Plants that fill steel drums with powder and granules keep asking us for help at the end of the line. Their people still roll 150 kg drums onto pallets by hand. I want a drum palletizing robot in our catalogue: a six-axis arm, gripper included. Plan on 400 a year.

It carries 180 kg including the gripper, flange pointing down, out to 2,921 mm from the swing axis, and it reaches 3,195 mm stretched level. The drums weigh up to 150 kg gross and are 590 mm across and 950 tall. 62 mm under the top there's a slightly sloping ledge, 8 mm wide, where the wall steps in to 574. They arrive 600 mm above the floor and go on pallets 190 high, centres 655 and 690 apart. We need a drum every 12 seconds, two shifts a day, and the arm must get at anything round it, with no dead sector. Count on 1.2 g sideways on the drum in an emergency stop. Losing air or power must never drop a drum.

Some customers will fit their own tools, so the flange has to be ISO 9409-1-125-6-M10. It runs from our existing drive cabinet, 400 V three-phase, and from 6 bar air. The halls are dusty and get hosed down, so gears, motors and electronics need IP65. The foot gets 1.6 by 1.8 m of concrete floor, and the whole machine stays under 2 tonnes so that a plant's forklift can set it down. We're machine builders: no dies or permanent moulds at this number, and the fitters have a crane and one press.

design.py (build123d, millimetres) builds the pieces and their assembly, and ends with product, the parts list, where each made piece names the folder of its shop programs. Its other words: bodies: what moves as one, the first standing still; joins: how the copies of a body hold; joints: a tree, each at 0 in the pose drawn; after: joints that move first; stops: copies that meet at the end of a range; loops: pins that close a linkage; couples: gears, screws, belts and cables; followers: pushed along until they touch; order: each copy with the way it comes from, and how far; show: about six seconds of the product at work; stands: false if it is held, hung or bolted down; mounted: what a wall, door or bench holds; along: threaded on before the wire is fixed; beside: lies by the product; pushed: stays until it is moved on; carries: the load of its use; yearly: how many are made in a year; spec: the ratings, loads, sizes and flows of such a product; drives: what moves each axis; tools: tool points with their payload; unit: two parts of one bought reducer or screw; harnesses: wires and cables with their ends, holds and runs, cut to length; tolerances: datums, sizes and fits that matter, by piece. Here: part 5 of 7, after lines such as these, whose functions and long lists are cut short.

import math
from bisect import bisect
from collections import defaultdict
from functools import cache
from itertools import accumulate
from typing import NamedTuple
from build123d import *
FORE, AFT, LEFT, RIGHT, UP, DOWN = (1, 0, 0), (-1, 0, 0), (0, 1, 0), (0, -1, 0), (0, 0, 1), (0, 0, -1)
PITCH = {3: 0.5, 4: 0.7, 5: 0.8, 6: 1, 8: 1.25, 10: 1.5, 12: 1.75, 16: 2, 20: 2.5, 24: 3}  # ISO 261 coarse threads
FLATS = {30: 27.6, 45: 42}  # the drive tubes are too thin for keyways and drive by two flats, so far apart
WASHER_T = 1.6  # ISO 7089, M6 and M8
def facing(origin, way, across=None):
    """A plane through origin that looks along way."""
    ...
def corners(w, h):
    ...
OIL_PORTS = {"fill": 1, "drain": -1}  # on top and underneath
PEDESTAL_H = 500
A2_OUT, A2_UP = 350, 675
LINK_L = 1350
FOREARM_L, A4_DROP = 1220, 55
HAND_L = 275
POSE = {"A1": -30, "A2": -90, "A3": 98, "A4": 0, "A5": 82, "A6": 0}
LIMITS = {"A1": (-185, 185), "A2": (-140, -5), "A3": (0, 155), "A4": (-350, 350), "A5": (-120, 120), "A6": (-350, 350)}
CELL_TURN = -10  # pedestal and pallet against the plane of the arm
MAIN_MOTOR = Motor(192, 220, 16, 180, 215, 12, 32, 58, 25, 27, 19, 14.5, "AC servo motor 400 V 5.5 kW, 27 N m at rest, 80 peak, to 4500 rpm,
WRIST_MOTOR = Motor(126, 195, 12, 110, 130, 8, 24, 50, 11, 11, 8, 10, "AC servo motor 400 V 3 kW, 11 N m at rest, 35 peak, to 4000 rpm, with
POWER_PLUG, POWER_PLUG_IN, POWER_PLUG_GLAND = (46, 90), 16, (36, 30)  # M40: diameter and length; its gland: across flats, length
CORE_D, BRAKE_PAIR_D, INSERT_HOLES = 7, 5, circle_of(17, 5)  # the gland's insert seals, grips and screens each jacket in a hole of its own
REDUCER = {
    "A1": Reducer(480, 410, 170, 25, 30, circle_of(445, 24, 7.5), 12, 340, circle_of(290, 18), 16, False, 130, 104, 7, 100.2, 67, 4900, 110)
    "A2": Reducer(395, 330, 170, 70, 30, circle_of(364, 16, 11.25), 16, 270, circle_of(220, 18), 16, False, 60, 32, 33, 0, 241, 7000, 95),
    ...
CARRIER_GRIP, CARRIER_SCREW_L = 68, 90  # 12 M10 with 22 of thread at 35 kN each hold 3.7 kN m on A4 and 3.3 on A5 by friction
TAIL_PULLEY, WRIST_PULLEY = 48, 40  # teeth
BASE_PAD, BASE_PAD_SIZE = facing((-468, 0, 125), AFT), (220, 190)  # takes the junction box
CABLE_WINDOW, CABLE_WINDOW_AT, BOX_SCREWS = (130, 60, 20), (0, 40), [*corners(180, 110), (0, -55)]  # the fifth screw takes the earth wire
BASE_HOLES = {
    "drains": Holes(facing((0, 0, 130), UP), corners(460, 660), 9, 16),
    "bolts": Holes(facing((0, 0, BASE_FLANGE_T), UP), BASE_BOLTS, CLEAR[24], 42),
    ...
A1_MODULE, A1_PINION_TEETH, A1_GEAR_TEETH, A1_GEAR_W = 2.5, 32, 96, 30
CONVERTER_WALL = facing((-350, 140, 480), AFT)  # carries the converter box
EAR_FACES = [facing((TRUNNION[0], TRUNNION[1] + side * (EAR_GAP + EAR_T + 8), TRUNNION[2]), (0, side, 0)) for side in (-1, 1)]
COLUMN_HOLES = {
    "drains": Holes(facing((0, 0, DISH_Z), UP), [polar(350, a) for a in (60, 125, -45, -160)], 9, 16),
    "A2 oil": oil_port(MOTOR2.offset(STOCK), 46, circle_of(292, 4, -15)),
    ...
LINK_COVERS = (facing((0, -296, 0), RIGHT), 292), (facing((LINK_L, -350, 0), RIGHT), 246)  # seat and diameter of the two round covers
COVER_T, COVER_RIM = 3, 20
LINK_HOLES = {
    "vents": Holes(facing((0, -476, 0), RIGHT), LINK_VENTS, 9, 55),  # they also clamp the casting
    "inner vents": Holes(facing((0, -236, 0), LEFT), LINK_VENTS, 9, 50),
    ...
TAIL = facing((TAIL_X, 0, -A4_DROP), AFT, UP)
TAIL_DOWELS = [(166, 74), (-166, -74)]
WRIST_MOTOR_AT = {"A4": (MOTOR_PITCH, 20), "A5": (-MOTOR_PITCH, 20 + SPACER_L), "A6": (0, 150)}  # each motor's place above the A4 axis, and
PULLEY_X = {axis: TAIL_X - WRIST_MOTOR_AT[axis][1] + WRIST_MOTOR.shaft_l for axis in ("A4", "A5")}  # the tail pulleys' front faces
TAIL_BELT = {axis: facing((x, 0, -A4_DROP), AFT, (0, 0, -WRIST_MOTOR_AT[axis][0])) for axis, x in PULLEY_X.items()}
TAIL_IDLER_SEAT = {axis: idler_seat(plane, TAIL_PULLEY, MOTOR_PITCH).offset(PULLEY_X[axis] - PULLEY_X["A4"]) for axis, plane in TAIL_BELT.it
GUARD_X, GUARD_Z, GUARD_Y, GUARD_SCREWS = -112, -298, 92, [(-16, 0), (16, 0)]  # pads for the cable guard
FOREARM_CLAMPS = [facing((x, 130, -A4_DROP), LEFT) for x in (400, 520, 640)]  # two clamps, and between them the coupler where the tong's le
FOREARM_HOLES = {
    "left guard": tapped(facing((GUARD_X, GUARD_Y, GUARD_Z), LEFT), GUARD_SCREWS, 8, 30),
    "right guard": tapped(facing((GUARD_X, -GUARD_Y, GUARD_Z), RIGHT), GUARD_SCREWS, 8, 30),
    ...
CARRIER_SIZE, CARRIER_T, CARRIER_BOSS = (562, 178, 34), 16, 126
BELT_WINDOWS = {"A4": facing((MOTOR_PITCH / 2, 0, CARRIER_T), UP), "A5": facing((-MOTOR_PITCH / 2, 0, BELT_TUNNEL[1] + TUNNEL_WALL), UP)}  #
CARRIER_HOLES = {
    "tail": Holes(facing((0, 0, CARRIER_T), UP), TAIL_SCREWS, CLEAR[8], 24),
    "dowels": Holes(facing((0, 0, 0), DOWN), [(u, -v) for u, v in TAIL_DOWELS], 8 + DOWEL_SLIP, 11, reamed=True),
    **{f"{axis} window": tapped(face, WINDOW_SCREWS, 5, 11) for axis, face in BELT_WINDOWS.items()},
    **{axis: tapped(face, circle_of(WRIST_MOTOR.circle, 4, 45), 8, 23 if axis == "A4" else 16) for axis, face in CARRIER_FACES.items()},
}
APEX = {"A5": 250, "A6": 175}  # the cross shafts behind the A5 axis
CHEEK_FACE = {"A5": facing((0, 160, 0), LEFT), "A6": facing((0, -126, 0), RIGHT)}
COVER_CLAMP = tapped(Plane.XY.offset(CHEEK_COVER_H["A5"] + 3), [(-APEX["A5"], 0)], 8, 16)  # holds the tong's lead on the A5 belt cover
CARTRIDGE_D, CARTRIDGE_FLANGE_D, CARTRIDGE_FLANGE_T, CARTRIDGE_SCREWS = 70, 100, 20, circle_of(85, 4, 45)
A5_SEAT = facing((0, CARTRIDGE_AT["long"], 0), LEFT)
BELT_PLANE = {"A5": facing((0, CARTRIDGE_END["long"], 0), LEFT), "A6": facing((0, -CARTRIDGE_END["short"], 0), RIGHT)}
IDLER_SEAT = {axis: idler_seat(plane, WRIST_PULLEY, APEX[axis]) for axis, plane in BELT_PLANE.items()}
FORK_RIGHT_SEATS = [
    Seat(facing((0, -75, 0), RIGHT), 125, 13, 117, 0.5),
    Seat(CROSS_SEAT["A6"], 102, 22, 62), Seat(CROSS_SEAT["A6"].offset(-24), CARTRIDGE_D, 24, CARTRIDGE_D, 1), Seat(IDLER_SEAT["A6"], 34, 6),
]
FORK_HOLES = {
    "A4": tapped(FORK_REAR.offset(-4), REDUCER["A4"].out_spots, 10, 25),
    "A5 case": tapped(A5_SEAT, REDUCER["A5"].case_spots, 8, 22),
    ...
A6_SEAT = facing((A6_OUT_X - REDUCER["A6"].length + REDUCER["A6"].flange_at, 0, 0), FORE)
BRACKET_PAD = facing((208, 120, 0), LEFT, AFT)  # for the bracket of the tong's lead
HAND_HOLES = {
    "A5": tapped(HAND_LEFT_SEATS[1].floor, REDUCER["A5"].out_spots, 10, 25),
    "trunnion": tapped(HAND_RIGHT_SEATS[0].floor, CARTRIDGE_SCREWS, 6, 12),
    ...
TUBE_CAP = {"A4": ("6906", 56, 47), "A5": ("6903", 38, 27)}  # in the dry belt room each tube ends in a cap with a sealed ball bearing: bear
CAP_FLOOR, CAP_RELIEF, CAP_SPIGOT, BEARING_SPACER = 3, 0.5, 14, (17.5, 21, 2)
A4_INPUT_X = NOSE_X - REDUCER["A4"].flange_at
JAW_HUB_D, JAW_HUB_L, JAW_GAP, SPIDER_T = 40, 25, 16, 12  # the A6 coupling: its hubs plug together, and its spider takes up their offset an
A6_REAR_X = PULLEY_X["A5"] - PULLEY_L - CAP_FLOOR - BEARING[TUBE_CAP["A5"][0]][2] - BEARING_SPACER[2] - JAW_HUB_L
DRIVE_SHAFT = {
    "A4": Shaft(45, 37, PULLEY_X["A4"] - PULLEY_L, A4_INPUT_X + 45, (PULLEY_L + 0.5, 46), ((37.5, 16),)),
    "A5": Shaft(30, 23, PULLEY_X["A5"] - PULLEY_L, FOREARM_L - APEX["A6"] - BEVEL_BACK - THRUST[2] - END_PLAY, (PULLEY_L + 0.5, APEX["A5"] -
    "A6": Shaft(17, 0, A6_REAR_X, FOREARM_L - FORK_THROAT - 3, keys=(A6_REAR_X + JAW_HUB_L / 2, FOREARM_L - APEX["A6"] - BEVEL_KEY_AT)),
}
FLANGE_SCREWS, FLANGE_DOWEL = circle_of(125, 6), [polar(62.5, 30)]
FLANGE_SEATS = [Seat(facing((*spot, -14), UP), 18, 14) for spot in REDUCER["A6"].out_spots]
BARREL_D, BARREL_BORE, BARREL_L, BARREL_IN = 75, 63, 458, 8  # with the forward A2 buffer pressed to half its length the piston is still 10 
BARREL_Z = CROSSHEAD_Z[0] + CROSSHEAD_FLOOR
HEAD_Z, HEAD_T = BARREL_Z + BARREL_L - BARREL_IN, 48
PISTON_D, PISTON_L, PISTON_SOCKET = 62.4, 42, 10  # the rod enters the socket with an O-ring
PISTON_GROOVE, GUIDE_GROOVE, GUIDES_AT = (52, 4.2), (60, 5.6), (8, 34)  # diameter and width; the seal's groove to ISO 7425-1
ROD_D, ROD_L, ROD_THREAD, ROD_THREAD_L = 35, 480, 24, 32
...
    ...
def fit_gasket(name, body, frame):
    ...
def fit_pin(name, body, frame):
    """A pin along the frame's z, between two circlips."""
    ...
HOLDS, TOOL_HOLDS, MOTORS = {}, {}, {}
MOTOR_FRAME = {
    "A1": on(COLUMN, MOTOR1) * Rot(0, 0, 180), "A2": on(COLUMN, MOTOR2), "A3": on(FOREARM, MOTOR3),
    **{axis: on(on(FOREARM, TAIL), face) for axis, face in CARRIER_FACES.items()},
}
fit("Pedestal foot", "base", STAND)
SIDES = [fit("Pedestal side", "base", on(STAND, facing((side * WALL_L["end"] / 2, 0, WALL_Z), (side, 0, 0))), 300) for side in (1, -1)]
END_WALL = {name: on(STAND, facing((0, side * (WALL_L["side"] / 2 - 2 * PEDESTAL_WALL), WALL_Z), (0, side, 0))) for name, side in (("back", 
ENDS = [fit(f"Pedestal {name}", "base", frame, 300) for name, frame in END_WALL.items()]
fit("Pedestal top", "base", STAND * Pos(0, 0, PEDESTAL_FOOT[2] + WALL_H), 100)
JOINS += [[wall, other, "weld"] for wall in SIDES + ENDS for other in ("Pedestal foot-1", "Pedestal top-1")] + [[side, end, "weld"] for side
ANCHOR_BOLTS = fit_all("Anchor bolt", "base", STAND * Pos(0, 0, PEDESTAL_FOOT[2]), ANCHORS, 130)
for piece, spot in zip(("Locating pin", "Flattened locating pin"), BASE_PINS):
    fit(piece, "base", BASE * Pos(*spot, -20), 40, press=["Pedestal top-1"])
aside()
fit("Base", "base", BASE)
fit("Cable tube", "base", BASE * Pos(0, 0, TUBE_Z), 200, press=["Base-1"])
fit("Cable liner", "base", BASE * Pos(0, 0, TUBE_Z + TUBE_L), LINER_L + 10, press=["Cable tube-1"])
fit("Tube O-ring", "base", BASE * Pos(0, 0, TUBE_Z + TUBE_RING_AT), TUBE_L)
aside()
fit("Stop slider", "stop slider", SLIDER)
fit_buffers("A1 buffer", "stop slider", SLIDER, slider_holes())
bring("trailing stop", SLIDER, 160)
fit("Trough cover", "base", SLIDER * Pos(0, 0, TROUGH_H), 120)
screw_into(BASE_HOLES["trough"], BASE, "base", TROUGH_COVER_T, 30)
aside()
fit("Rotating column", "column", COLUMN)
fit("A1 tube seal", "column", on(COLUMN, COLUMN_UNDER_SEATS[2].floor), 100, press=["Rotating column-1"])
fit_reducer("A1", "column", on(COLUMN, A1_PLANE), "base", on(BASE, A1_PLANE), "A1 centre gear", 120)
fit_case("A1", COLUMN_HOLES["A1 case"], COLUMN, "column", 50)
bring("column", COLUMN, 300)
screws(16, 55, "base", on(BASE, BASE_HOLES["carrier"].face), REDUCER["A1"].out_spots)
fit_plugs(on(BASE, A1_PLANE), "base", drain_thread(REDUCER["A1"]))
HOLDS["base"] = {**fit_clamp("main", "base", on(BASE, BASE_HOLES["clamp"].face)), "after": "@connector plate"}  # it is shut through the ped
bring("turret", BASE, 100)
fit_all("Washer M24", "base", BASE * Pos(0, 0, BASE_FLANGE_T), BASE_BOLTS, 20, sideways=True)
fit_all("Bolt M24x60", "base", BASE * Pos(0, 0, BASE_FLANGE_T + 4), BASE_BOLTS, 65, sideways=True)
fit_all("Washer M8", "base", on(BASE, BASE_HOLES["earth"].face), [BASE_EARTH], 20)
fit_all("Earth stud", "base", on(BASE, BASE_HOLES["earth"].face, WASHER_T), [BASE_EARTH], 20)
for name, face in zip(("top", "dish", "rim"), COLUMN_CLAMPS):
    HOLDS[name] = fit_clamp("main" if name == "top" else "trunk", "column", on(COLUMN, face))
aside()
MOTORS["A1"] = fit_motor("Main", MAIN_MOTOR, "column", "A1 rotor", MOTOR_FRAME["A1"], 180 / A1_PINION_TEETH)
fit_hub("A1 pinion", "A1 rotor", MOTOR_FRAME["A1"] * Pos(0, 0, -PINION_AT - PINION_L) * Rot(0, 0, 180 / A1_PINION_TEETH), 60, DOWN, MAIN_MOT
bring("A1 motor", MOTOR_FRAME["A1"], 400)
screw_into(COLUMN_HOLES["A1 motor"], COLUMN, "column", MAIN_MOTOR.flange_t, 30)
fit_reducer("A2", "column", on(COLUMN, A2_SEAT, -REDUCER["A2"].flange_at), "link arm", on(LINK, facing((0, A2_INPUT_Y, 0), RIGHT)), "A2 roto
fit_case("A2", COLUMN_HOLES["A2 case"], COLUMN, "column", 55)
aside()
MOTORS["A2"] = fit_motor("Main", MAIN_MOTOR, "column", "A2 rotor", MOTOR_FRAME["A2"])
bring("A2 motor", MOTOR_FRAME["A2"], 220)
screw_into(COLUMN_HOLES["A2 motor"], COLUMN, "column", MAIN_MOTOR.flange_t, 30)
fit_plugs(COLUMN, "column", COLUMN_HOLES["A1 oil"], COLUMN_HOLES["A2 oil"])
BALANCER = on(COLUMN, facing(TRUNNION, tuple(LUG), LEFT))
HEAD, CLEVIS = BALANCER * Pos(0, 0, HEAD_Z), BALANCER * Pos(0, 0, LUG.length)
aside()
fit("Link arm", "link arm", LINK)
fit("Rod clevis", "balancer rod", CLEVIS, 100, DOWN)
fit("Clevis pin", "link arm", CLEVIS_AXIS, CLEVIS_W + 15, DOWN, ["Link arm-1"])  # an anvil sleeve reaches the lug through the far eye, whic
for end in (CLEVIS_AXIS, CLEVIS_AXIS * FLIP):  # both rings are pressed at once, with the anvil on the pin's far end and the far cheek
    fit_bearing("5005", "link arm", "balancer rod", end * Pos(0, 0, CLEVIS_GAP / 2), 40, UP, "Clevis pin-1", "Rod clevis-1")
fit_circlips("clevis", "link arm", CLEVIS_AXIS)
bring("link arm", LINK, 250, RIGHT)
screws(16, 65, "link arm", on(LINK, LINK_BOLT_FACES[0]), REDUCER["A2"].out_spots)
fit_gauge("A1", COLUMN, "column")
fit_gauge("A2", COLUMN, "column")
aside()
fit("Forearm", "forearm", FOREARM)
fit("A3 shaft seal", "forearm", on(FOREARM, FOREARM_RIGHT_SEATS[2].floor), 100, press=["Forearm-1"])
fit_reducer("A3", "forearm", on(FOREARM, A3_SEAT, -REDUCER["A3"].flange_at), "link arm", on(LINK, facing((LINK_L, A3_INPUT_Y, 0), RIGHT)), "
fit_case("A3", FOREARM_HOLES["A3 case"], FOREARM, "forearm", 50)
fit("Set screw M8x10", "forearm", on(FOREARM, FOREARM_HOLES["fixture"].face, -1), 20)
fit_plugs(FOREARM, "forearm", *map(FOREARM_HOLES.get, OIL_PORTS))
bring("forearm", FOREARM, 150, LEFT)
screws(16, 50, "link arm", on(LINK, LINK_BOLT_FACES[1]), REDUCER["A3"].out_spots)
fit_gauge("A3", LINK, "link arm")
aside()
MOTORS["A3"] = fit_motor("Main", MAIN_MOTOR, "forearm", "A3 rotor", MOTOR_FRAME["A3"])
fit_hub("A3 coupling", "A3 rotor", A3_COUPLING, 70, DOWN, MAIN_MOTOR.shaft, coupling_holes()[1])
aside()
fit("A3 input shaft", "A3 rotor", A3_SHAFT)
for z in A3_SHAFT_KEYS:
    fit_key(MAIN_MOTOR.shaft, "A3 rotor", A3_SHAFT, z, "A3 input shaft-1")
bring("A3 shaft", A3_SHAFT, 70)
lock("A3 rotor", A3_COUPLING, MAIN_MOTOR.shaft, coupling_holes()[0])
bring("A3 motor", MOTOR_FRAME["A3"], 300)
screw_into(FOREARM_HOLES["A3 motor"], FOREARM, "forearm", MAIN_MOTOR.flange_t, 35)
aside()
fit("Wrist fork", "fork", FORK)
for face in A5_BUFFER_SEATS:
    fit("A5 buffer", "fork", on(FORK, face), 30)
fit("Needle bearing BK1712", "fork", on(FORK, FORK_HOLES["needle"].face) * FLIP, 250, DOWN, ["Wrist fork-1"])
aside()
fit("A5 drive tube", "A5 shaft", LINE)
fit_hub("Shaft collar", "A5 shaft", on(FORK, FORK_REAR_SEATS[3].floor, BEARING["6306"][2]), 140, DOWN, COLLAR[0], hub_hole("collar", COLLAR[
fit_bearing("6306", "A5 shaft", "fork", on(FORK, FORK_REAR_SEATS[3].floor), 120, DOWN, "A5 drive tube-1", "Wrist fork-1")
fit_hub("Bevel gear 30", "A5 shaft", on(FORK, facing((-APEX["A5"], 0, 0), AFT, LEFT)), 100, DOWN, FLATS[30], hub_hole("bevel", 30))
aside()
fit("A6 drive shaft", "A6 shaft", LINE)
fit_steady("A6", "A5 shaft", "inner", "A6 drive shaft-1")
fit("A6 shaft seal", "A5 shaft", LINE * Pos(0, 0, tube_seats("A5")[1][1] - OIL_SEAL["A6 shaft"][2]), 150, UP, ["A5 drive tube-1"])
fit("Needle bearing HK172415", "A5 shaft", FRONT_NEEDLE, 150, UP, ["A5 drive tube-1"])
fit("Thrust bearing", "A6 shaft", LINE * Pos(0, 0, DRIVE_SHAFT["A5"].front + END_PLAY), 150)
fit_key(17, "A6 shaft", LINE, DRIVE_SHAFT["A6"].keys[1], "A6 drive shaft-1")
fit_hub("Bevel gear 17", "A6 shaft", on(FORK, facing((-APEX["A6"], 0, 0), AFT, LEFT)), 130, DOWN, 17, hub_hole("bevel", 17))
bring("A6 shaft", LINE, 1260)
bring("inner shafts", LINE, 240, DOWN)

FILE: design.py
A4_FRAME = LINE * Pos(0, 0, A4_INPUT_X)
fit_reducer("A4", "forearm", A4_FRAME, "fork", A4_FRAME * Rot(0, 0, POSE["A4"]), "A4 shaft", 1170, DOWN)
screw_into(FORK_HOLES["A4"], FORK, "fork", CARRIER_GRIP, CARRIER_SCREW_L)
CROSS5 = fit_cartridge("long", "fork", "A5 cross shaft", on(FORK, facing((-APEX["A5"], 0, 0), LEFT, FORE)))
CROSS6 = fit_cartridge("short", "fork", "A6 cross shaft", on(FORK, facing((-APEX["A6"], 0, 0), RIGHT, AFT)))
aside()
fit("Hand housing", "hand", HAND)
fit_plugs(HAND, "hand", *map(HAND_HOLES.get, OIL_PORTS))
INPUT6 = fit_cartridge("long", "hand", "A6 input", on(HAND, facing((0, 0, 0), FORE, LEFT)), pulley=False)
A6_FRAME = on(HAND, A6_SEAT, -REDUCER["A6"].flange_at)
fit_reducer("A6", "hand", A6_FRAME, "flange", A6_FRAME * Rot(0, 0, POSE["A6"]), "A6 input", 110)
screw_into(HAND_HOLES["A6 case"], HAND, "hand", REDUCER["A6"].flange_t, 35)
bring("hand", HAND, 240, FORE)
A5_PLANE = facing((0, A5_SEAT.origin.Y + REDUCER["A5"].flange_at + REDUCER["A5"].flange_t, 0), RIGHT)
fit_reducer("A5", "fork", on(FORK, A5_PLANE), "hand", on(HAND, A5_PLANE), "A5 input", 110, DOWN)
screw_into(FORK_HOLES["A5 case"], FORK, "fork", REDUCER["A5"].flange_t, 35)
screw_into(HAND_HOLES["A5"], HAND, "hand", CARRIER_GRIP, CARRIER_SCREW_L)
PIVOT6 = fit_cartridge("short", "hand", "A6 pivot shaft", on(HAND, facing((0, 0, 0), RIGHT, FORE)), screwed=False)
fit_bearing("6820", "hand", "fork", on(FORK, FORK_RIGHT_SEATS[0].floor), 80, UP, PIVOT6["cartridge"], "Wrist fork-1")
TRUNNION6 = on(on(HAND, facing((0, 0, 0), RIGHT, FORE)), cartridge_holes("short").face)
fit_all("Large washer M6", "hand", TRUNNION6, CARTRIDGE_SCREWS, 5, sideways=True)  # they keep the bearing on the cartridge
screws(6, 30, "hand", TRUNNION6 * Pos(0, 0, WASHER_T), CARTRIDGE_SCREWS)
PULLEY5 = fit_hub("Wrist pulley", "A5 input", on(FORK, BELT_PLANE["A5"]), 40, UP, 20, pulley_hole(WRIST_PULLEY, 20))
IDLERS = {}
for axis, seat in IDLER_SEAT.items():
    step(place(f"{axis} wrist belt", "fork", on(FORK, BELT_PLANE[axis])), in_place="threaded")  # it is endless, and worked over the flanges while slack
    IDLERS[axis] = fit_idler("fork", f"{axis} idler", on(FORK, seat))
fit_gauge("A5", FORK, "fork")
for axis, face in CHEEK_FACE.items():
    fit(f"{axis} belt cover", "fork", on(FORK, face), 50)
    screw_into(FORK_HOLES[f"{axis} cover"], FORK, "fork", 7, 16)
fit_plugs(FORK, "fork", *map(FORK_HOLES.get, OIL_PORTS))
fit("Tool flange", "flange", TOOL * FLIP, 30)
screws(10, 30, "flange", TOOL * FLIP * Pos(0, 0, -FLANGE_SEATS[0].depth), REDUCER["A6"].out_spots)
bring("wrist", path=[heading(FOREARM, move) for move in ((80, 0, 0), (0, 0, -15), (1060, 0, 0))])  # it comes in low, so that the A4 tube's bearing passes under the A3 coupling
screw_into(FOREARM_HOLES["A4 case"], FOREARM, "forearm", REDUCER["A4"].flange_t, 35, sideways=True)
fit_gauge("A4", FORK, "fork")
fit_gauge("A6", HAND, "hand")

# Tail: pulleys, belts, coupling and the three wrist motors
TAIL_WHEEL, TAIL_IDLERS, CARRIER = {}, {}, on(FOREARM, TAIL)
for (axis, x), inner in zip(PULLEY_X.items(), ("A5 drive tube-1", "A6 drive shaft-1")):
    d, end = DRIVE_SHAFT[axis].d, LINE * Pos(0, 0, DRIVE_SHAFT[axis].rear) * FLIP
    fit_hub(f"{axis} shaft pulley", f"{axis} shaft", on(FOREARM, facing((x, 0, -A4_DROP), AFT)), 130, UP, FLATS[d], pulley_hole(TAIL_PULLEY, d))
    step(place("Motor belt", "forearm", on(FOREARM, TAIL_BELT[axis])), in_place="threaded")  # it is endless, and hangs slack until its idler goes in
    cap = fit(f"{axis} tube cap", f"{axis} shaft", end, 110, press=[f"{axis} drive tube-1"])
    fit_bearing(TUBE_CAP[axis][0], f"{inner[:2]} shaft", f"{axis} shaft", end * Pos(0, 0, CAP_FLOOR), 90, UP, inner, cap)
fit("Bearing spacer", "A6 shaft", LINE * Pos(0, 0, A6_REAR_X + JAW_HUB_L), 50, DOWN)
fit_key(17, "A6 shaft", LINE, DRIVE_SHAFT["A6"].keys[0], "A6 drive shaft-1")
A6_COUPLING = on(FOREARM, facing((A6_REAR_X, 0, -A4_DROP), AFT))
fit_hub("A6 shaft hub", "A6 shaft", A6_COUPLING, 50, UP, 17, jaw_hub_hole(17))

fit("A6 coupling spider", "A6 shaft", A6_COUPLING, 30, press=["A6 shaft hub-1"])
for spot in TAIL_DOWELS:
    fit("Dowel 8x20", "forearm", CARRIER * Pos(*spot, -12), 20, press=["Forearm-1"])
fit("Motor carrier", "forearm", CARRIER, 130)
screw_into(FOREARM_HOLES["tail"], FOREARM, "forearm", CARRIER_T, 30)
for axis in WRIST_MOTOR_AT:
    aside()
    MOTORS[axis] = fit_motor("Wrist", WRIST_MOTOR, "forearm", "A6 shaft" if axis == "A6" else f"{axis} rotor", MOTOR_FRAME[axis], 90)
    tip = MOTOR_FRAME[axis] * Pos(0, 0, -WRIST_MOTOR.shaft_l) * Rot(0, 0, 90)
    if axis == "A6":
        fit_hub("A6 motor hub", "A6 shaft", tip * FLIP, 50, UP, WRIST_MOTOR.shaft, jaw_hub_hole(WRIST_MOTOR.shaft))
    else:
        TAIL_WHEEL[axis] = fit_hub("Motor pulley", f"{axis} rotor", tip, 50, DOWN, WRIST_MOTOR.shaft, pulley_hole(TAIL_PULLEY, WRIST_MOTOR.shaft))
    bring(f"{axis} motor", MOTOR_FRAME[axis], 180)
    fit_all("Washer M8", "forearm", MOTOR_FRAME[axis] * Pos(0, 0, WRIST_MOTOR.flange_t), CARRIER_HOLES[axis].spots, 20)
    screw_into(CARRIER_HOLES[axis], CARRIER, "forearm", WRIST_MOTOR.flange_t + WASHER_T, 25)
for axis, seat in TAIL_IDLER_SEAT.items():
    lift = PULLEY_X["A4"] - PULLEY_X[axis]
    if lift:
        fit("Idler spacer", "forearm", on(FOREARM, seat), 110)
    TAIL_IDLERS[axis] = fit_idler("forearm", f"{axis} tail idler", on(FOREARM, seat, lift), lift)
    fit("Window cover", "forearm", on(CARRIER, BELT_WINDOWS[axis]), 330)
    screw_into(CARRIER_HOLES[f"{axis} window"], CARRIER, "forearm", COVER_T, 12)

# Balancer, filled once it is pinned in: 2155 mm2 at 100 to 138 bar (158 on a fast stroke) pull 22 to 30 kN, up to 8.5 kN m at the shoulder
ROD = CLEVIS * Pos(0, 0, -CLEVIS_L - ROD_L)
PISTON = ROD * Pos(0, 0, PISTON_SOCKET - PISTON_L)
PISTON_RANGE = [round(BARREL_Z + room - point(BALANCER.inverse() * PISTON)[2], 1) for room in (0.05, BARREL_L - PISTON_L - 0.05)]
aside()
fit("Balancer crosshead", "balancer", BALANCER)
for face in CROSSHEAD_SIDES:
    fit("Pivot bush", "balancer", on(BALANCER, face, -PIVOT_BUSH[2]), 40, press=["Balancer crosshead-1"])
fit("Breather", "balancer", on(BALANCER, CROSSHEAD_HOLES[1].face), 20)
fit_all("Tie rod", "balancer", BALANCER * Pos(0, 0, 6 + TIE_ROD_L), TIE_RODS, 40)
fit("Balancer barrel", "balancer", BALANCER * Pos(0, 0, BARREL_Z), 520)
fit("Barrel O-ring", "balancer", BALANCER * Pos(0, 0, BARREL_Z + BARREL_L - CORD_AT), 70)
aside()
fit("Piston rod", "balancer rod", ROD)
fit("Rod O-ring", "balancer rod", ROD * Pos(0, 0, CORD_AT), 45, DOWN)
fit("Piston", "balancer rod", PISTON, 50, DOWN)
fit("Piston seal", "balancer rod", PISTON * Pos(0, 0, PISTON_L / 2), 30, DOWN)
step(place("Guide band", "balancer rod", *(PISTON * Pos(0, 0, z) for z in GUIDES_AT)), in_place="wound")
bring("piston", BALANCER, 520)
aside()
fit("Balancer head", "balancer", HEAD)
fit("Rod bush", "balancer", HEAD * Pos(0, 0, ROD_BUSH_Z), 60, DOWN, ["Balancer head-1"])
fit("Rod seal", "balancer", on(HEAD, HEAD_SEATS[1].floor), 30, press=["Balancer head-1"])
fit("Rod wiper", "balancer", on(HEAD, WIPER_SEAT.floor), 30, press=["Balancer head-1"])
for face in HEAD_PLUGS:
    fit("Gallery plug", "balancer", on(HEAD, face), 60)
for piece, spot in HEAD_FITTINGS.items():
    fit(piece, "balancer", HEAD * Pos(*spot, HEAD_T), 20)
fit_all("Accumulator", "balancer", on(HEAD, HEAD_BACK), ACCUMULATORS, 30)
bring("balancer head", BALANCER, TIE_ROD_L)
fit_all("Nut M12", "balancer", HEAD * Pos(0, 0, HEAD_T), TIE_RODS, 70)
aside()
fit("Balancer hood", "balancer", BALANCER)
fit("Hood end", "balancer", BALANCER * Pos(0, 0, HOOD_Z[0] - HOOD_T), 20, DOWN)
JOINS.append(["Hood end-1", "Balancer hood-1", "weld"])  # TIG corner seam
bring("hood", BALANCER, 220, LEFT)
for face in CROSSHEAD_SIDES:
    screws(6, 12, "balancer", on(BALANCER, face, HOOD_T), [(y, z * face.z_dir.X) for y, z in HOOD_SCREWS])
bring("balancer", path=[heading(BALANCER, (0, 0, -150)), heading(BALANCER, (0, 400, 0))])  # its rod, which turns freely in the empty barrel, is screwed into the clevis
for face, holes in zip(EAR_FACES, ("outer pin", "inner pin")):
    fit("Trunnion pin", "column", on(COLUMN, face), 100)
    screw_into(COLUMN_HOLES[holes], COLUMN, "column", TRUNNION_FLANGE[1], 20)

# Boxes, covers and what holds the harness
JUNCTION, CONVERTER = on(BASE, BASE_PAD), on(COLUMN, CONVERTER_WALL) * Rot(0, 0, 180)
SOCKETS = JUNCTION * Pos(0, 0, BOX["junction"][2] + WASHER_T + LID_T["junction"])
fit("Junction box", "base", JUNCTION, 80)
EARTH_SCREW = screw_into(BASE_HOLES["box"], BASE, "base", BOX_FLOOR, 20)[-1]
fit("Converter box", "column", CONVERTER, 80)
screw_into(COLUMN_HOLES["box"], COLUMN, "column", BOX_FLOOR, 20)
fit("Converter board", "column", CONVERTER * Pos(0, BOARD_Y, BOARD_Z), 50)
screw_into(CONVERTER_HOLES[0], CONVERTER, "column", BOARD[2], 8)
GLANDS = fit_all("Gland M16", "column", on(CONVERTER, GLAND_FACE), CONVERTER_HOLES[1].spots, 20)
GUARD = FOREARM * Pos(GUARD_X, 0, GUARD_Z - GUARD_DROP - GUARD_T)
aside()
fit("Cable guard", "forearm", GUARD)
HOLDS["guard"] = fit_clamp("trunk", "forearm", GUARD * Pos(0, 0, GUARD_T), 20)
fit("Nut M8", "forearm", GUARD * FLIP, 20)
bring("guard", GUARD, 80, DOWN)
for side in ("left guard", "right guard"):
    screw_into(FOREARM_HOLES[side], FOREARM, "forearm", GUARD_T, 20)
HOLDS["arm"], TOOL_HOLDS["arm"] = (fit_clamp("tool", "forearm", on(FOREARM, face), 20) for face in FOREARM_CLAMPS[::2])
COUPLER_FRAME = on(FOREARM, FOREARM_CLAMPS[1])
fit("Tool coupler", "forearm", COUPLER_FRAME, 40)
screws(8, 50, "forearm", COUPLER_FRAME * Pos(0, 0, COUPLER[2]))
TOOL_HOLDS["fork"] = fit_clamp("tool", "fork", on(on(FORK, CHEEK_FACE["A5"]), COVER_CLAMP.face) * Pos(*COVER_CLAMP.spots[0]))
BRACKET = on(HAND, BRACKET_PAD)
fit("Lead bracket", "hand", BRACKET, 40)
screw_into(HAND_HOLES["bracket"], HAND, "hand", BRACKET_SECTION[1], 20)
TOOL_HOLDS["hand"] = fit_clamp("tool", "hand", on(BRACKET, bracket_holes()[1].face), 20)
fit("Nut M8", "hand", on(BRACKET, bracket_holes()[1].face, -BRACKET_SECTION[1]) * FLIP, 10)

# Drum tong. Air shuts the jaws and springs lock the cylinders' rods. The rim's sloping ledge would cam them open, so the latch ties the two knees together:
# without air, locks or friction it bears 5 kN in an emergency stop at 1.2 g, and its play lets each lip out 1.2 of the 8 that it hooks.
# The controller sets the height by the laser, and lifts only when both cylinders read the hooked stroke and the latch's switch reads it down.
fit("Dowel 10x24", "flange", TOOL * FLIP * Pos(*FLANGE_DOWEL[0], -12), 20, press=["Tool flange-1"])
aside()
fit("Tong block", "flange", TOOL)
step(place("Swivel rotor", "flange", TOOL) + place("Swivel stator", "hand", TOOL), TOOL, 20)
screw_into(swivel_threads(), TOOL, "flange", TONG_BLOCK_T, 35)
bring("tong block", TOOL, 30, DOWN)
screws(10, 40, "flange", on(TOOL, TONG_UNDER), TONG_HOLES["flange"].spots)
VALVE, LATCH_DRIVE = TOOL * Pos(0, 0, VALVE_Z), TOOL * Pos(0, 0, LATCH_PLATE_Z)
fit("Tong valve", "flange", VALVE, 30, DOWN)
fit("Latch plate", "flange", LATCH_DRIVE, 30, DOWN)
screw_into(TONG_HOLES["valve"], TOOL, "flange", VALVE_SIZE[2] + LATCH_PLATE_T, 55)
fit("Distance sensor", "flange", LATCH_DRIVE * Pos(RANGER_X, 0), 30, DOWN)
screw_into(latch_plate_holes()[2], LATCH_DRIVE, "flange", RANGER[2], 30)
step(place("Latch cylinder", "flange", LATCH_DRIVE) + place("Latch cylinder rod", "latch rod", TOOL * Pos(0, 0, LIFTER_Z)), TOOL, 30, DOWN)
screw_into(latch_plate_holes()[1], LATCH_DRIVE, "flange", LATCH_CYLINDER_GRIP, 55)
fit("Latch lifter", "latch rod", on(TOOL, Plane.XZ) * Pos(0, LIFTER_Z), 20, RIGHT)
for k, y in enumerate((TONG_BLOCK[1] / 2 + TONG_PLATE_T, -TONG_BLOCK[1] / 2)):
    plate, dowels = fit("Tong plate", "flange", on(TOOL, Plane.XZ, -y), 40, RIGHT), TONG_HOLES[f"dowels {k}"]
    for spot in dowels.spots:
        fit("Dowel 10x24", "flange", on(TOOL, dowels.face, TONG_PLATE_T) * Pos(*spot) * FLIP, 30, DOWN, ["Tong block-1", plate])
    screw_into(TONG_HOLES[f"side {k}"], TOOL, "flange", TONG_PLATE_T, 25)
JAWS = {"left": TOOL, "right": TOOL * Rot(0, 0, 180)}
CYLINDERS = {side: on(frame, facing((YOKE_AT[0], 0, YOKE_AT[1]), (JAW_KNEE[0] - YOKE_AT[0], 0, JAW_KNEE[1] - YOKE_AT[1]), (JAW_KNEE[1] - YOKE_AT[1], 0, YOKE_AT[0] - JAW_KNEE[0]))) for side, frame in JAWS.items()}
for side, frame in JAWS.items():
    jaw, cylinder = f"{side} jaw", f"{side} cylinder"
    aside()
    fit("Cylinder yoke", cylinder, CYLINDERS[side])
    unit = [name for piece in ("Air cylinder", "Rod lock") for name in place(piece, cylinder, CYLINDERS[side])]
    step(unit + place("Air cylinder rod", f"{side} rod", CYLINDERS[side]), CYLINDERS[side], 190, DOWN)
    fit("Cylinder nut", cylinder, CYLINDERS[side] * Pos(0, 0, YOKE_SIZE[2] / 2), 160)
    bring(cylinder, CYLINDERS[side], 220, DOWN)
    for holes in YOKE_HOLES:
        fit("Shoulder screw", cylinder, on(CYLINDERS[side], holes.face, YOKE_PIN[1]), 30)
    aside()
    shoe, web = frame * Pos(JAW_PIVOT[0], 0, JAW_PIVOT[1]) * Rot(0, GRIP_TURN, 0) * Pos(-JAW_PIVOT[0], 0, -JAW_PIVOT[1]), on(frame, Plane.XZ) * JAW_WEB_AT
    fit("Jaw shoe", jaw, shoe)
    for k, (z, way) in enumerate(((-JAW_SPAN / 2 - JAW_T, DOWN), (JAW_SPAN / 2, UP))):
        finger, piece = on(frame, Plane.XZ, z), f"{side.title()} toothed finger" if k == (side == "left") else "Jaw finger"
        fit("Jaw bush", jaw, finger * Pos(*JAW_PIVOT), 20, way, [fit(piece, jaw, finger, 20, way)])
        for holes in SHOE_HOLES[2 * k:2 * k + 2]:
            screw_into(holes, shoe, jaw, JAW_T, 25)
        if not k:
            fit("Jaw web", jaw, web, 20)
        screw_into(JAW_WEB_HOLES[k], web, jaw, JAW_T, 30)
    for name, holes in SHOE_PLATE_HOLES.items():
        fit(f"Jaw {name}", jaw, on(shoe, holes.face), 60, AFT)
        screw_into(holes, shoe, jaw, JAW_T, 30)
    bring(jaw, path=[heading(frame, (2 * SECTOR_MODULE + 2, 0, 0)), heading(frame, (0, 0, -200))])
    fit_pin("jaw", "flange", on(frame, Plane.XZ) * Pos(*JAW_PIVOT) * FLIP)
KNEES = {side: on(frame, Plane.XZ) * Pos(*JAW_KNEE) for side, frame in JAWS.items()}
SPACERS = {side: place("Knee spacer", f"{side} jaw", *(knee * turn * Pos(0, 0, EYE_W / 2 + 0.1) for turn in (Rot(), FLIP))) for side, knee in KNEES.items()}
LATCH_TILT = [math.degrees(math.asin(rise / math.hypot(*LATCH_BAR_AT))) for rise in (LATCH_BAR_AT[1], LIFTER_Z - LIFTER_DROP - JAW_KNEE[1])]
LATCH = KNEES["left"] * Rot(0, 0, LATCH_TILT[0] - LATCH_TILT[1])
LATCH_BAR = LATCH * Pos(*LATCH_BAR_AT)
step(SPACERS["right"], KNEES["right"], 60, AFT)
fit("Latch bar", "latch", LATCH_BAR, LATCH_BAR_L)
for holes, spacer, z in zip(LATCH_BAR_HOLES, SPACERS["left"], (LATCH_BAR_L / 2, -LATCH_BAR_L / 2 - LATCH_T)):
    aside()
    hook = fit("Latch hook", "latch", LATCH * Pos(0, 0, z))
    step([spacer], on(LATCH, holes.face), 20, DOWN)
    bring(hook.lower(), path=[heading(TOOL, (0, 0, 6)), heading(TOOL, (440, 0, 0))])
    screw_into(holes, LATCH_BAR, "latch", LATCH_T, 16)
for side, knee in KNEES.items():
    fit_pin("knee", f"{side} jaw", knee * FLIP)

# The harness is laid now, through the open link arm. Its plugs pass the two covers one by one, the split glands close round it, and the boxes are shut
LAID_AFTER = BENCH[0][-1]["put"][0]
HOLDS["hub"] = fit_gland_cover("Shoulder cover", LINK_HOLES["A2 cover"])
HOLDS["port"] = fit_gland_cover("Port cover", LINK_HOLES["port"])
POWER_PLUGS = {axis: fit("Power plug", body, on(MOTOR_FRAME[axis], motor_socket(MAIN_MOTOR, "power")[1]), POWER_PLUG_IN + 4) for axis, body in (("A1", "column"), ("A2", "column"), ("A3", "forearm"))}
fit("Elbow cover", "link arm", on(LINK, LINK_COVERS[1][0]), 100)
screw_into(LINK_HOLES["A3 cover"], LINK, "link arm", COVER_T, 12)

fit_gasket("junction", "base", JUNCTION)
aside()
fit("Connector plate", "base", SOCKETS * Pos(0, 0, -LID_T["junction"]))
fit("Motor socket", "base", SOCKETS * Pos(*MOTOR_SOCKET_AT), 40)
screws(4, 10, "base", SOCKETS * Pos(0, 0, 4), PLATE_HOLES[0].spots)
fit("Data socket", "base", SOCKETS * Pos(*DATA_SOCKET_AT), 30)
fit("Air union", "base", SOCKETS * Pos(*AIR_SOCKET_AT), 30)
bring("connector plate", SOCKETS, 60)
screws(6, 16, "base", SOCKETS, LID_SCREWS["junction"])
fit_gasket("converter", "column", CONVERTER)
fit("Converter lid", "column", CONVERTER * Pos(0, 0, BOX["converter"][2] + WASHER_T), 40)
screws(6, 12, "column", CONVERTER * Pos(0, 0, BOX["converter"][2] + WASHER_T + LID_T["converter"]), LID_SCREWS["converter"])
fit("Hatch cover", "base", on(END_WALL["back"], hatch_holes().face), 40)
screw_into(hatch_holes(), END_WALL["back"], "base", COVER_T, 12)

# The work
fit("Pallet", "base", CELL * Pos(*PALLET_AT), 300, RIGHT)
DRUMS = fit_all("Drum", "base", CELL * Pos(*DRUMS_AT, PALLET[2]), corners(*DRUM_PITCH), 100)
JOINS += [[drum, "Pallet-1", "rests"] for drum in DRUMS]


def hinge(name, parent, child, frame, way=UP, **more):
    return {"name": name, "type": "hinge", "on": parent, "moves": child, "at": point(frame), "axis": heading(frame, way), **more}


def main_axis(name, parent, child, frame, way):
    return hinge(name, parent, child, frame, way, range=[limit - POSE[name] for limit in LIMITS[name]])


def flange_at(radius, height, swing, turn):
    """Joint values that hold the flange level, radius from A1 and height over the floor."""
    x, z, forearm = radius - A2_OUT, height + HAND_L - PEDESTAL_H - A2_UP, math.hypot(FOREARM_L, A4_DROP)
    bend = math.acos((x * x + z * z - LINK_L ** 2 - forearm ** 2) / (2 * LINK_L * forearm))
    a2 = -math.degrees(math.atan2(z, x) + math.atan2(forearm * math.sin(bend), LINK_L + forearm * math.cos(bend)))
    a3 = math.degrees(bend - math.atan2(A4_DROP, FOREARM_L))
    return {"A1": swing, "A2": round(a2 - POSE["A2"], 2), "A3": round(a3 - POSE["A3"], 2), "A4": 0, "A5": round(90 - a2 - a3 - POSE["A5"], 2), "A6": turn}


def tong(stroke, lifted):
    return {"left rod": -stroke, "latch rod": -LATCH_STROKE * lifted}


GRIP_STROKE = round(CYLINDER_REACH - math.dist(YOKE_AT, about_pivot(JAW_KNEE, GRIP_TURN)), 1)
OPEN, SHUT, LATCHED = tong(CYLINDER_STROKE, True), tong(GRIP_STROKE, True), tong(GRIP_STROKE, False)
GRIP_H = DRUM_H - DRUM_RIM_H - SHOE_Z[0] - LIP_CLEAR  # the flange over the foot of a drum that it takes or lets go
INFEED_H, LIFT = 600, 350
NEXT_PLACE = Vector(point(CELL, (DRUMS_AT[0] + 1.5 * DRUM_PITCH[0], DRUMS_AT[1] + DRUM_PITCH[1] / 2, 0)))


def over_infeed(lift):
    return flange_at(1300, INFEED_H + GRIP_H + lift, 75, 0)


def over_pallet(lift):
    swing = round(math.degrees(math.atan2(NEXT_PLACE.X, -NEXT_PLACE.Y)), 1)
    return flange_at(NEXT_PLACE.length, PALLET[2] + GRIP_H + lift, swing, round(swing - CELL_TURN + 45, 1))


def copies(piece, shape):
    return [frame * shape for frame in PLACES[piece]]


def made(folder, material, finish, *threads):
    return {"folder": folder, "material": material, "finish": finish, **({"threads": list(threads)} if threads else {})}


def bought(name, material, finish, grams, *threads, **more):
    return {"bought": name, "material": material, "finish": finish, "grams": round(grams, 1), **({"threads": list(threads)} if threads else {}), **more}


def thread(male, d, z0, z1, pitch=0, frame=Pos()):
    return {"male": male, "d": d, "pitch": pitch or PITCH[d], "from": point(frame, (0, 0, z0)), "to": point(frame, (0, 0, z1))}


def threads_of(*groups):
    return [thread(False, h.tap, 0, -h.tap_depth, h.pitch, h.face.location * Pos(*spot)) for h in groups for spot in h.spots]


def motor_pieces(kind, m):
    parts = {"case": ("aluminium", DARK, 0.27), "stator": ("copper", "copper", 0.37), "rotor": ("steel", "steel", 0.2), "front bearing": ("steel", "steel", 0.015),
             "rear bearing": ("steel", "steel", 0.01), "brake": ("steel", "blackened steel", 0.115), "resolver": ("steel", "brass", 0.02)}
    if m == MAIN_MOTOR:
        parts["shaft seal"] = ("rubber FKM", "black rubber", 0.0005)
    size, mouth = motor_socket(m, "power")
    socket = {"case": [thread(True, size, -POWER_PLUG_IN - 4, 0, 1.5, mouth.location)] * (m == MAIN_MOTOR)}
    return {f"{kind} motor {part}": bought(m.name, material, finish, 1000 * m.kg * share, *socket.get(part, ())) for part, (material, finish, share) in parts.items()}


def reducer_pieces(axis, r):
    name = f"cycloidal reducer, {'hollow, ' * bool(r.way)}flange {r.flange_d}, {r.ratio} to 1, {r.rated} N m, with main bearings{' and lip seal' if in_oil(r) else ', sealed at both ends, greased for life'}"
    shaft = 0.048 if r.way else 0.03
    parts = {"case": ("steel", ORANGE, 0.27), "carrier": ("steel", "blackened steel", 0.408 - shaft), "disc": ("steel", "steel", 0.13), "main bearing": ("steel", "chrome", 0.03), "input": ("steel", "steel", shaft)}
    parts |= dict.fromkeys(["seal"] if in_oil(r) else ["seal", "rear seal", "input seal"], ("rubber FKM", "black rubber", 0.002))
    holes = {"carrier": [] if r.through else threads_of(carrier_threads(r), *[drain_thread(r)] * (axis == "A1"))}
    return {f"{axis} reducer {part}": bought(name, material, finish, 1000 * r.kg * share, *holes.get(part, ())) for part, (material, finish, share) in parts.items()}


ORANGE, DARK, LIGHT, WHITE = "#f7a410 paint", "#4b4d52 paint", "#cfd1d0 paint", "#e8e8e4 paint"
IRON, CAST_ALU, STEEL, WEAR_STEEL = "ductile iron", "aluminium A356", "mild steel S235", "wear steel 450 HB"
SPONGE = "foam"  # closed-cell EPDM
PLAIN_BUSH = "wrapped plain bush {}x{}x{}, PTFE lined"
AIR_CYLINDER = "round air cylinder 50 x 40, 1178 N at 6 bar, with rod eye, spring-applied rod lock 2200 N, position sensor 24 V and push-in fittings"
SMALL_CYLINDER = "compact air cylinder ISO 21287 20 x 15, non-rotating rod, pushed out by its spring, pulls 120 N at 6 bar, with switch 24 V and push-in fitting"
SWIVEL = "through-bore rotary union with slip ring, bore 160, on its own bearing: one air passage 10 bar, four rings 24 V 2 A, M12 plug, push-in fittings, IP65"
EFFICIENCY, PEAK = 0.85, 2.5  # of each gear train; the reducers' peak torque over their rated one


def rating(axis):
    """N m at the joint without end: what the motor gives through its gearing, or the reducer bears."""
    r, motor = REDUCER[axis], WRIST_MOTOR if axis in WRIST_MOTOR_AT else MAIN_MOTOR
    return min(int(motor.torque * r.ratio * (A1_GEAR_TEETH / A1_PINION_TEETH if axis == "A1" else 1) * EFFICIENCY), r.rated)


# ---------------------------------------------------------------- wiring

DATA_NETS = ["+24V", "GND", "RS485_A", "RS485_B"]
COLOURS = ["white", "brown", "green", "yellow", "grey", "pink", "blue", "red"]  # DIN 47100
ARM_AXES = ["A3", "A4", "A5", "A6"]
TONG_CORES = [["TONG_24V", "1", "brown", 0.3], ["TONG_0V", "3", "blue", 0.3], ["TONG_IOLINK", "4", "black", 0.1]]  # IEC 61131-9
TONG_PLUGS = {"lead": "M12 4", "air": "fitting"}


def resolver_nets(axis):
    return [f"{signal}_{axis}" for signal in ("R1", "R2", "S2", "S4", "S3", "S1", "TEMP")] + ["GND"]


def wire_end(copy, by, frame, at, out, **more):
    return {"on": copy, "by": by, "at": point(frame, at), "out": heading(frame, out), **more}


def motor_plug(axis, kind):
    m = WRIST_MOTOR if axis in WRIST_MOTOR_AT else MAIN_MOTOR
    size, mouth = motor_socket(m, kind)
    out, plug = (POWER_PLUG[1], {"drawn": POWER_PLUGS[axis]}) if kind == "power" and axis in POWER_PLUGS else (0, {})
    return wire_end(MOTORS[axis][0], f"M{size} {6 if kind == 'power' else 8}", on(MOTOR_FRAME[axis], mouth), (0, 0, out), UP, keyed="by its lead's length and marker sleeve", **plug)


def breakout(frame, at, along):
    return {"at": point(frame, at), "along": heading(frame, tuple(Vector(along).normalized()))}


def lead(frame, *spots):
    return [point(frame, spot) for spot in spots]


def coupler_ends(way):
    return {f"coupler {name}": wire_end("Tool coupler-1", by, COUPLER_FRAME, (way[0] * COUPLER[0] / 2, *COUPLER_PORTS[name]), way) for name, by in TONG_PLUGS.items()}


def gland_hold(name):
    frame = on(CONVERTER, GLAND_FACE) * Pos(BOARD_PLUGS[name], 0)
    return {"by": GLANDS[list(BOARD_PLUGS).index(name)], "at": point(frame, (0, 0, 10)), "along": heading(frame)}


def board_plug(name):
    return {"board": "Converter board-1", "ref": "J7" if name == "data" else "J" + name[1], "fitted_in_place": True, "keyed": "each lead reaches only the socket behind its gland"}


def power_cables(k, axis):
    """A wrist motor has one cable. A main motor has single cores, which bear twice the twist of one thick cable, and a brake pair; they enter its plug through a five-hole insert."""
    amps = (WRIST_MOTOR if axis in WRIST_MOTOR_AT else MAIN_MOTOR).amps
    nets = [(f"U_{axis}", "black", amps), (f"V_{axis}", "brown", amps), ("PE", "green-yellow", 0), (f"BRAKE_{axis}", "red 0.5 mm2", 1), ("BRAKE_0V", "blue 0.5 mm2", 1), (f"W_{axis}", "grey", amps)]
    cores = [[net, str(6 * k + pin), str(pin), colour, load] for pin, (net, colour, load) in enumerate(nets, 1)]
    singles = [("1x6 screened robot cable", CORE_D, [core]) for core in cores[:3] + cores[5:]] + [("2x0.5 robot cable", BRAKE_PAIR_D, cores[3:5])]
    return [{"kind": kind, "d": d, "from": "X30", "to": f"{axis} power", "cores": part} for kind, d, part in ([("4x1.5+2x0.5 screened robot cable", 10, cores)] if axis in WRIST_MOTOR_AT else singles)]


def hose(start, end):
    return {"kind": "PU hose 6x4", "d": 6, "from": start, "to": end}


def tong_cable(start, end):
    return {"kind": "3x0.34 robot cable", "d": 4.5, "from": start, "to": end, "cores": [[net, pin, pin, *core] for net, pin, *core in TONG_CORES]}


def sensor_cable(signal):
    return {"kind": "3x0.14 robot cable", "d": 3.5, "from": "valve", "to": "sensor", "cores": [[net.replace("IOLINK", signal), pin, pin, colour, 0.05] for net, pin, colour, _ in TONG_CORES]}


def jumper(name, cable, start, end, *way):
    """A single lead or hose on the tong; way: its length, and where it is led."""
    return {"name": name, "ends": {cable["from"]: start, cable["to"]: end}, "runs": [[cable["from"], *way, cable["to"]]], "cables": [cable]}


def valve_outlet(frame, y, z=4):
    return wire_end("Tong valve-1", "fitting", frame, (VALVE_SIZE[0] / 2 + 16, y, VALVE_Z + z), FORE, after="Tong valve-1")


def valve_input(frame, side, **more):
    return wire_end("Tong valve-1", "M8 3", frame, (VALVE_SIZE[0] / 2 + 8, side * VALVE_INPUT, VALVE_Z + 4), FORE, after="Tong valve-1", **more)


def signal_cable(kind, d, start, end, nets, amps):
    return {"kind": kind, "d": d, "from": start, "to": end, "cores": [[net, str(pin), str(pin), colour, amps] for pin, (net, colour) in enumerate(zip(nets, COLOURS), 1)]}


def resolver_cable(axis):
    return signal_cable("8x0.14 twisted pair screened robot cable", 7, f"{axis} board", f"{axis} resolver", resolver_nets(axis), 0.05)


def sleeved(*via):
    return {"via": list(via), "cover": "braid"}


HARNESSES = [{
    "name": "Robot", "after": LAID_AFTER,
    "ends": {
        "X30": wire_end("Connector plate-1", "heavy-duty 40", SOCKETS, (*MOTOR_SOCKET_AT, -24), DOWN, drawn="Motor socket-1", amps=40),
        "earth": wire_end(EARTH_SCREW, "ring M8", JUNCTION, (*BOX_SCREWS[-1], BOX_FLOOR), LEFT, row=heading(JUNCTION)),
        "X31": wire_end("Connector plate-1", "M23 4", SOCKETS, (*DATA_SOCKET_AT, -18), DOWN, drawn="Data socket-1"),
        "air": wire_end("Air union-1", "fitting", SOCKETS, (*AIR_SOCKET_AT, -18), DOWN),
        **{f"{axis} power": motor_plug(axis, "power") for axis in POSE},
        **{f"{axis} resolver": motor_plug(axis, "resolver") for axis in ARM_AXES},
        **{f"{name} board": board_plug(name) for name in ["data", *ARM_AXES]},
        **coupler_ends(AFT),
    },
    "holds": {
        **HOLDS, **{f"{name} gland": gland_hold(name) for name in ["data", *ARM_AXES]},
        "window": breakout(BASE, (-460, 0, 77), FORE),
        "crown": breakout(COLUMN, (-2, 0, 760), UP),
        "converter": breakout(COLUMN, (-372, 110, 760), DOWN),
        "elbow": breakout(FOREARM, (-60, 0, -428), FORE),
        "tail": breakout(FOREARM, (-110, 200, -410), AFT),
    },
    "runs": [
        ["X30", 166, "window"], ["X31", 215, "window"], ["air", 215, "window"], ["earth", 125, "window"],
        # The trunk hangs in a loop in the pedestal and rises 1050 along A1; it is clamped untwisted at A1 = 0, so 185 degrees twist it 176 a metre
        sleeved("window", 65, "base", 1900, *lead(BASE, (-295, 0, 40), (-275, 0, -130), (-290, 0, -320), (-165, 0, -445), (-40, 0, -320), (-15, 0, 0), (0, 0, 400)), "top", 50, "crown"),
        sleeved("crown", 700, *lead(COLUMN, (-20, 70, 860), (-110, 230, 810), (-170, 325, 660)), "A1 power"),
        sleeved("crown", 660, *lead(COLUMN, (10, 70, 860), (60, 210, 780), (130, 240, 600)), "A2 power"),
        sleeved("crown", 580, *lead(COLUMN, (-60, 20, 890), (-190, 60, 935), (-330, 100, 875)), "converter"),
        *(["converter", 216, f"{name} gland", 70, f"{name} board"] for name in ["data", *ARM_AXES]),
        sleeved("crown", 880, *lead(COLUMN, (-60, -5, 860), (-190, -15, 840), (-265, -25, 660), (-285, -60, 450)), "dish", 340, "rim",
                660, *lead(COLUMN, (100, -530, 490), (270, -530, 620), (345, -440, 672)), "hub",
                1085, *lead(LINK, (30, -230, 0), (150, -235, 0), (400, -350, 0), (700, -410, 0), (830, -350, 0)), "port",
                1120, *lead(LINK, (820, -120, 60), (720, -60, 240), (800, -20, 430), (960, 0, 360)), "guard", 52, "elbow"),
        sleeved("elbow", 420, *lead(FOREARM, (30, 20, -428), (70, 100, -425), (10, 190, -415)), "tail", 460, *lead(FOREARM, (-260, 235, -290)), "A3 power"),
        *(["tail", length, *lead(FOREARM, *way), end] for end, (length, *way) in {
            "A3 resolver": [525, (-270, 270, -290)],
            "A4 power": [595, (-250, 170, -320), (-310, 110, -90)], "A4 resolver": [650, (-280, 180, -330), (-350, 115, -90)],
            "A5 power": [350, (-260, 140, -450)], "A5 resolver": [400, (-290, 145, -465)],
            "A6 power": [510, (-320, 165, -370), (-420, 115, -250)], "A6 resolver": [570, (-350, 175, -385), (-470, 120, -260)]}.items()),
        {"via": ["elbow", 660, *lead(FOREARM, (120, 90, -350), (260, 150, -130)), "arm"], "cover": "grey conduit 12"}, ["arm", 60, "coupler lead"], ["arm", 100, "coupler air"],
    ],
    "wires": [["PE", "X30.40", "earth.1", "6 mm2 green-yellow"]],

    "cables": [
        *(cable for k, axis in enumerate(POSE) for cable in power_cables(k, axis)), *map(resolver_cable, ARM_AXES),
        signal_cable("4x0.34 twisted pair screened robot cable", 7, "X31", "data board", DATA_NETS, 0.5),
        {"kind": "3x0.34 robot cable", "d": 4.5, "from": "X30", "to": "coupler lead", "cores": [[net, str(contact), *core] for contact, (net, *core) in enumerate(TONG_CORES, 37)]},
        hose("air", "coupler air"),
    ],
}, {
    # A wearing part with its own plugs: a loop for A4, and a bow beside the fork for A5; it ends on the swivel, above all that turns with the tong
    "name": "Tong lead", "after": LAID_AFTER,
    "ends": {
        **coupler_ends(FORE),
        **{f"swivel {name}": wire_end("Swivel stator-1", by, TOOL, (*SWIVEL_INLETS[name], SWIVEL_Z[1] + SWIVEL_PORT_H), UP) for name, by in TONG_PLUGS.items()},
    },
    "holds": TOOL_HOLDS,
    "runs": [
        ["coupler lead", 82, "arm"], ["coupler air", 122, "arm"],
        {"via": ["arm", 1300, *lead(FOREARM, (735, 165, -130), (720, 190, -470), (800, 200, -595), (885, 205, -470), (865, 205, -130)), "fork",
                 560, *lead(FORK, (-130, 255, 15), (-20, 335, 10), (15, 330, -80)), "hand"], "cover": "grey conduit 12"},
        ["hand", 64, "swivel lead"], ["hand", 106, "swivel air"],
    ],
    "cables": [tong_cable("coupler lead", "swivel lead"), hose("coupler air", "swivel air")],
}]
for axis, (length, *way) in {"A1": [525, (-350, 240, 700), (-240, 330, 700), (-160, 325, 620)], "A2": [935, (-330, 210, 730), (-100, 280, 830), (120, 280, 640)]}.items():
    HARNESSES.append({
        "name": f"{axis} resolver", "after": LAID_AFTER, "ends": {f"{axis} board": board_plug(axis), f"{axis} resolver": motor_plug(axis, "resolver")},
        "holds": {"gland": gland_hold(axis)}, "runs": [[f"{axis} board", 70, "gland", length, *lead(COLUMN, *way), f"{axis} resolver"]], "cables": [resolver_cable(axis)],
    })
for k, (side, frame) in enumerate(JAWS.items(), 1):
    for (name, (z, y)), length in zip(CYLINDER_PORTS.items(), (154, 182, 232)):
        mouth = ELBOWS[name].offset(ELBOW_L) if name in ELBOWS else facing((PORT_OUT, 0, z), FORE)
        port = wire_end(f"{'Rod lock' if name == 'lock' else 'Air cylinder'}-{k}", "fitting", on(CYLINDERS[side], mouth), (0, 0, 0), UP)
        HARNESSES.append(jumper(f"{side.title()} jaw {name}", hose("valve", "cylinder"), valve_outlet(frame, y), port, length))
    HARNESSES.append(jumper(f"{side.title()} jaw sensor", sensor_cable(side.upper()), valve_input(frame, 1), wire_end(f"Air cylinder-{k}", "M8 3", CYLINDERS[side], SENSOR_AT, FORE, exit=heading(CYLINDERS[side])), 176))
OUTLETS, SUPPLY = TOOL * Pos(*SWIVEL_OUTLETS), VALVE * Pos(0, VALVE_SIZE[1] / 2 + 14)
HARNESSES += [
    jumper("Valve lead", tong_cable("swivel", "valve"), wire_end("Swivel rotor-1", "lead", OUTLETS, (SWIVEL_OUTLET_X, 0, 0), LEFT), wire_end("Tong valve-1", "M12 4", SUPPLY, (12, 0, 0), LEFT), 90),
    jumper("Valve air", hose("swivel", "valve"), wire_end("Swivel rotor-1", "fitting", OUTLETS, (-SWIVEL_OUTLET_X, SWIVEL_PORT_H, 0), LEFT), wire_end("Tong valve-1", "fitting", SUPPLY, (-12, 0, 0), LEFT, after="Tong valve-1"), 150),
    jumper("Latch air", hose("valve", "cylinder"), valve_outlet(TOOL, *LATCH_OUTLET), wire_end("Latch cylinder-1", "fitting", LATCH_DRIVE, LATCH_PORT, FORE), 105),
    jumper("Latch switch", sensor_cable("LATCH"), valve_input(JAWS["left"], -1, exit=heading(TOOL, DOWN)), wire_end("Latch cylinder-1", "lead", LATCH_DRIVE, LATCH_SWITCH, FORE), 90),
    jumper("Laser", sensor_cable("HEIGHT"), valve_input(JAWS["right"], -1, exit=heading(TOOL, DOWN)), wire_end("Distance sensor-1", "lead", LATCH_DRIVE, (RANGER_X, RANGER[1] / 2, 5 - RANGER[2]), LEFT), 58),
]


if __name__ == "__main__":
    assembly = Compound(children=[
        *copies("Pedestal foot", make_pedestal_foot()),  # Pedestal foot
        *copies("Pedestal side", make_pedestal_wall("side")),  # Pedestal side
        *copies("Pedestal front", make_pedestal_wall("end")),  # Pedestal front
        *copies("Pedestal back", make_pedestal_back()),  # Pedestal back
        *copies("Hatch cover", make_hatch_cover()),  # Hatch cover
        *copies("Pedestal top", make_pedestal_top()),  # Pedestal top
        *copies("Base", make_base()),  # Base
        *copies("Cable tube", make_cable_tube()),  # Cable tube
        *copies("Cable liner", make_cable_liner()),  # Cable liner
        *copies("Rotating column", make_rotating_column()),  # Rotating column
        *copies("A1 pinion", make_a1_pinion()),  # A1 pinion
        *copies("Link arm", make_link_arm()),  # Link arm
        *copies("A2 stop block", make_stop_block("A2")),  # A2 stop block
        *copies("A3 stop block", make_stop_block("A3")),  # A3 stop block
        *copies("Stop dog", make_stop_dog()),  # Stop dog
        *copies("Stop slider", make_stop_slider()),  # Stop slider
        *copies("Trough cover", make_trough_cover()),  # Trough cover
        *copies("Gauge holder", make_gauge_holder()),  # Gauge holder
        *copies("Shoulder cover", make_shoulder_cover()),  # Shoulder cover
        *copies("Elbow cover", make_elbow_cover()),  # Elbow cover
        *copies("Port cover", make_port_cover()),  # Port cover
        *copies("Forearm", make_forearm()),  # Forearm
        *copies("A3 input shaft", make_a3_shaft()),  # A3 input shaft
        *copies("Motor carrier", make_motor_carrier()),  # Motor carrier
        *copies("Window cover", make_window_cover()),  # Window cover
        *copies("Cable guard", make_cable_guard()),  # Cable guard
        *copies("A4 drive tube", make_drive_shaft("A4")),  # A4 drive tube
        *copies("A5 drive tube", make_drive_shaft("A5")),  # A5 drive tube
        *copies("A6 drive shaft", make_drive_shaft("A6")),  # A6 drive shaft
        *copies("A4 tube cap", make_tube_cap("A4")),  # A4 tube cap
        *copies("A5 tube cap", make_tube_cap("A5")),  # A5 tube cap
        *copies("Bearing spacer", make_bearing_spacer()),  # Bearing spacer
        *copies("Wrist fork", make_wrist_fork()),  # Wrist fork
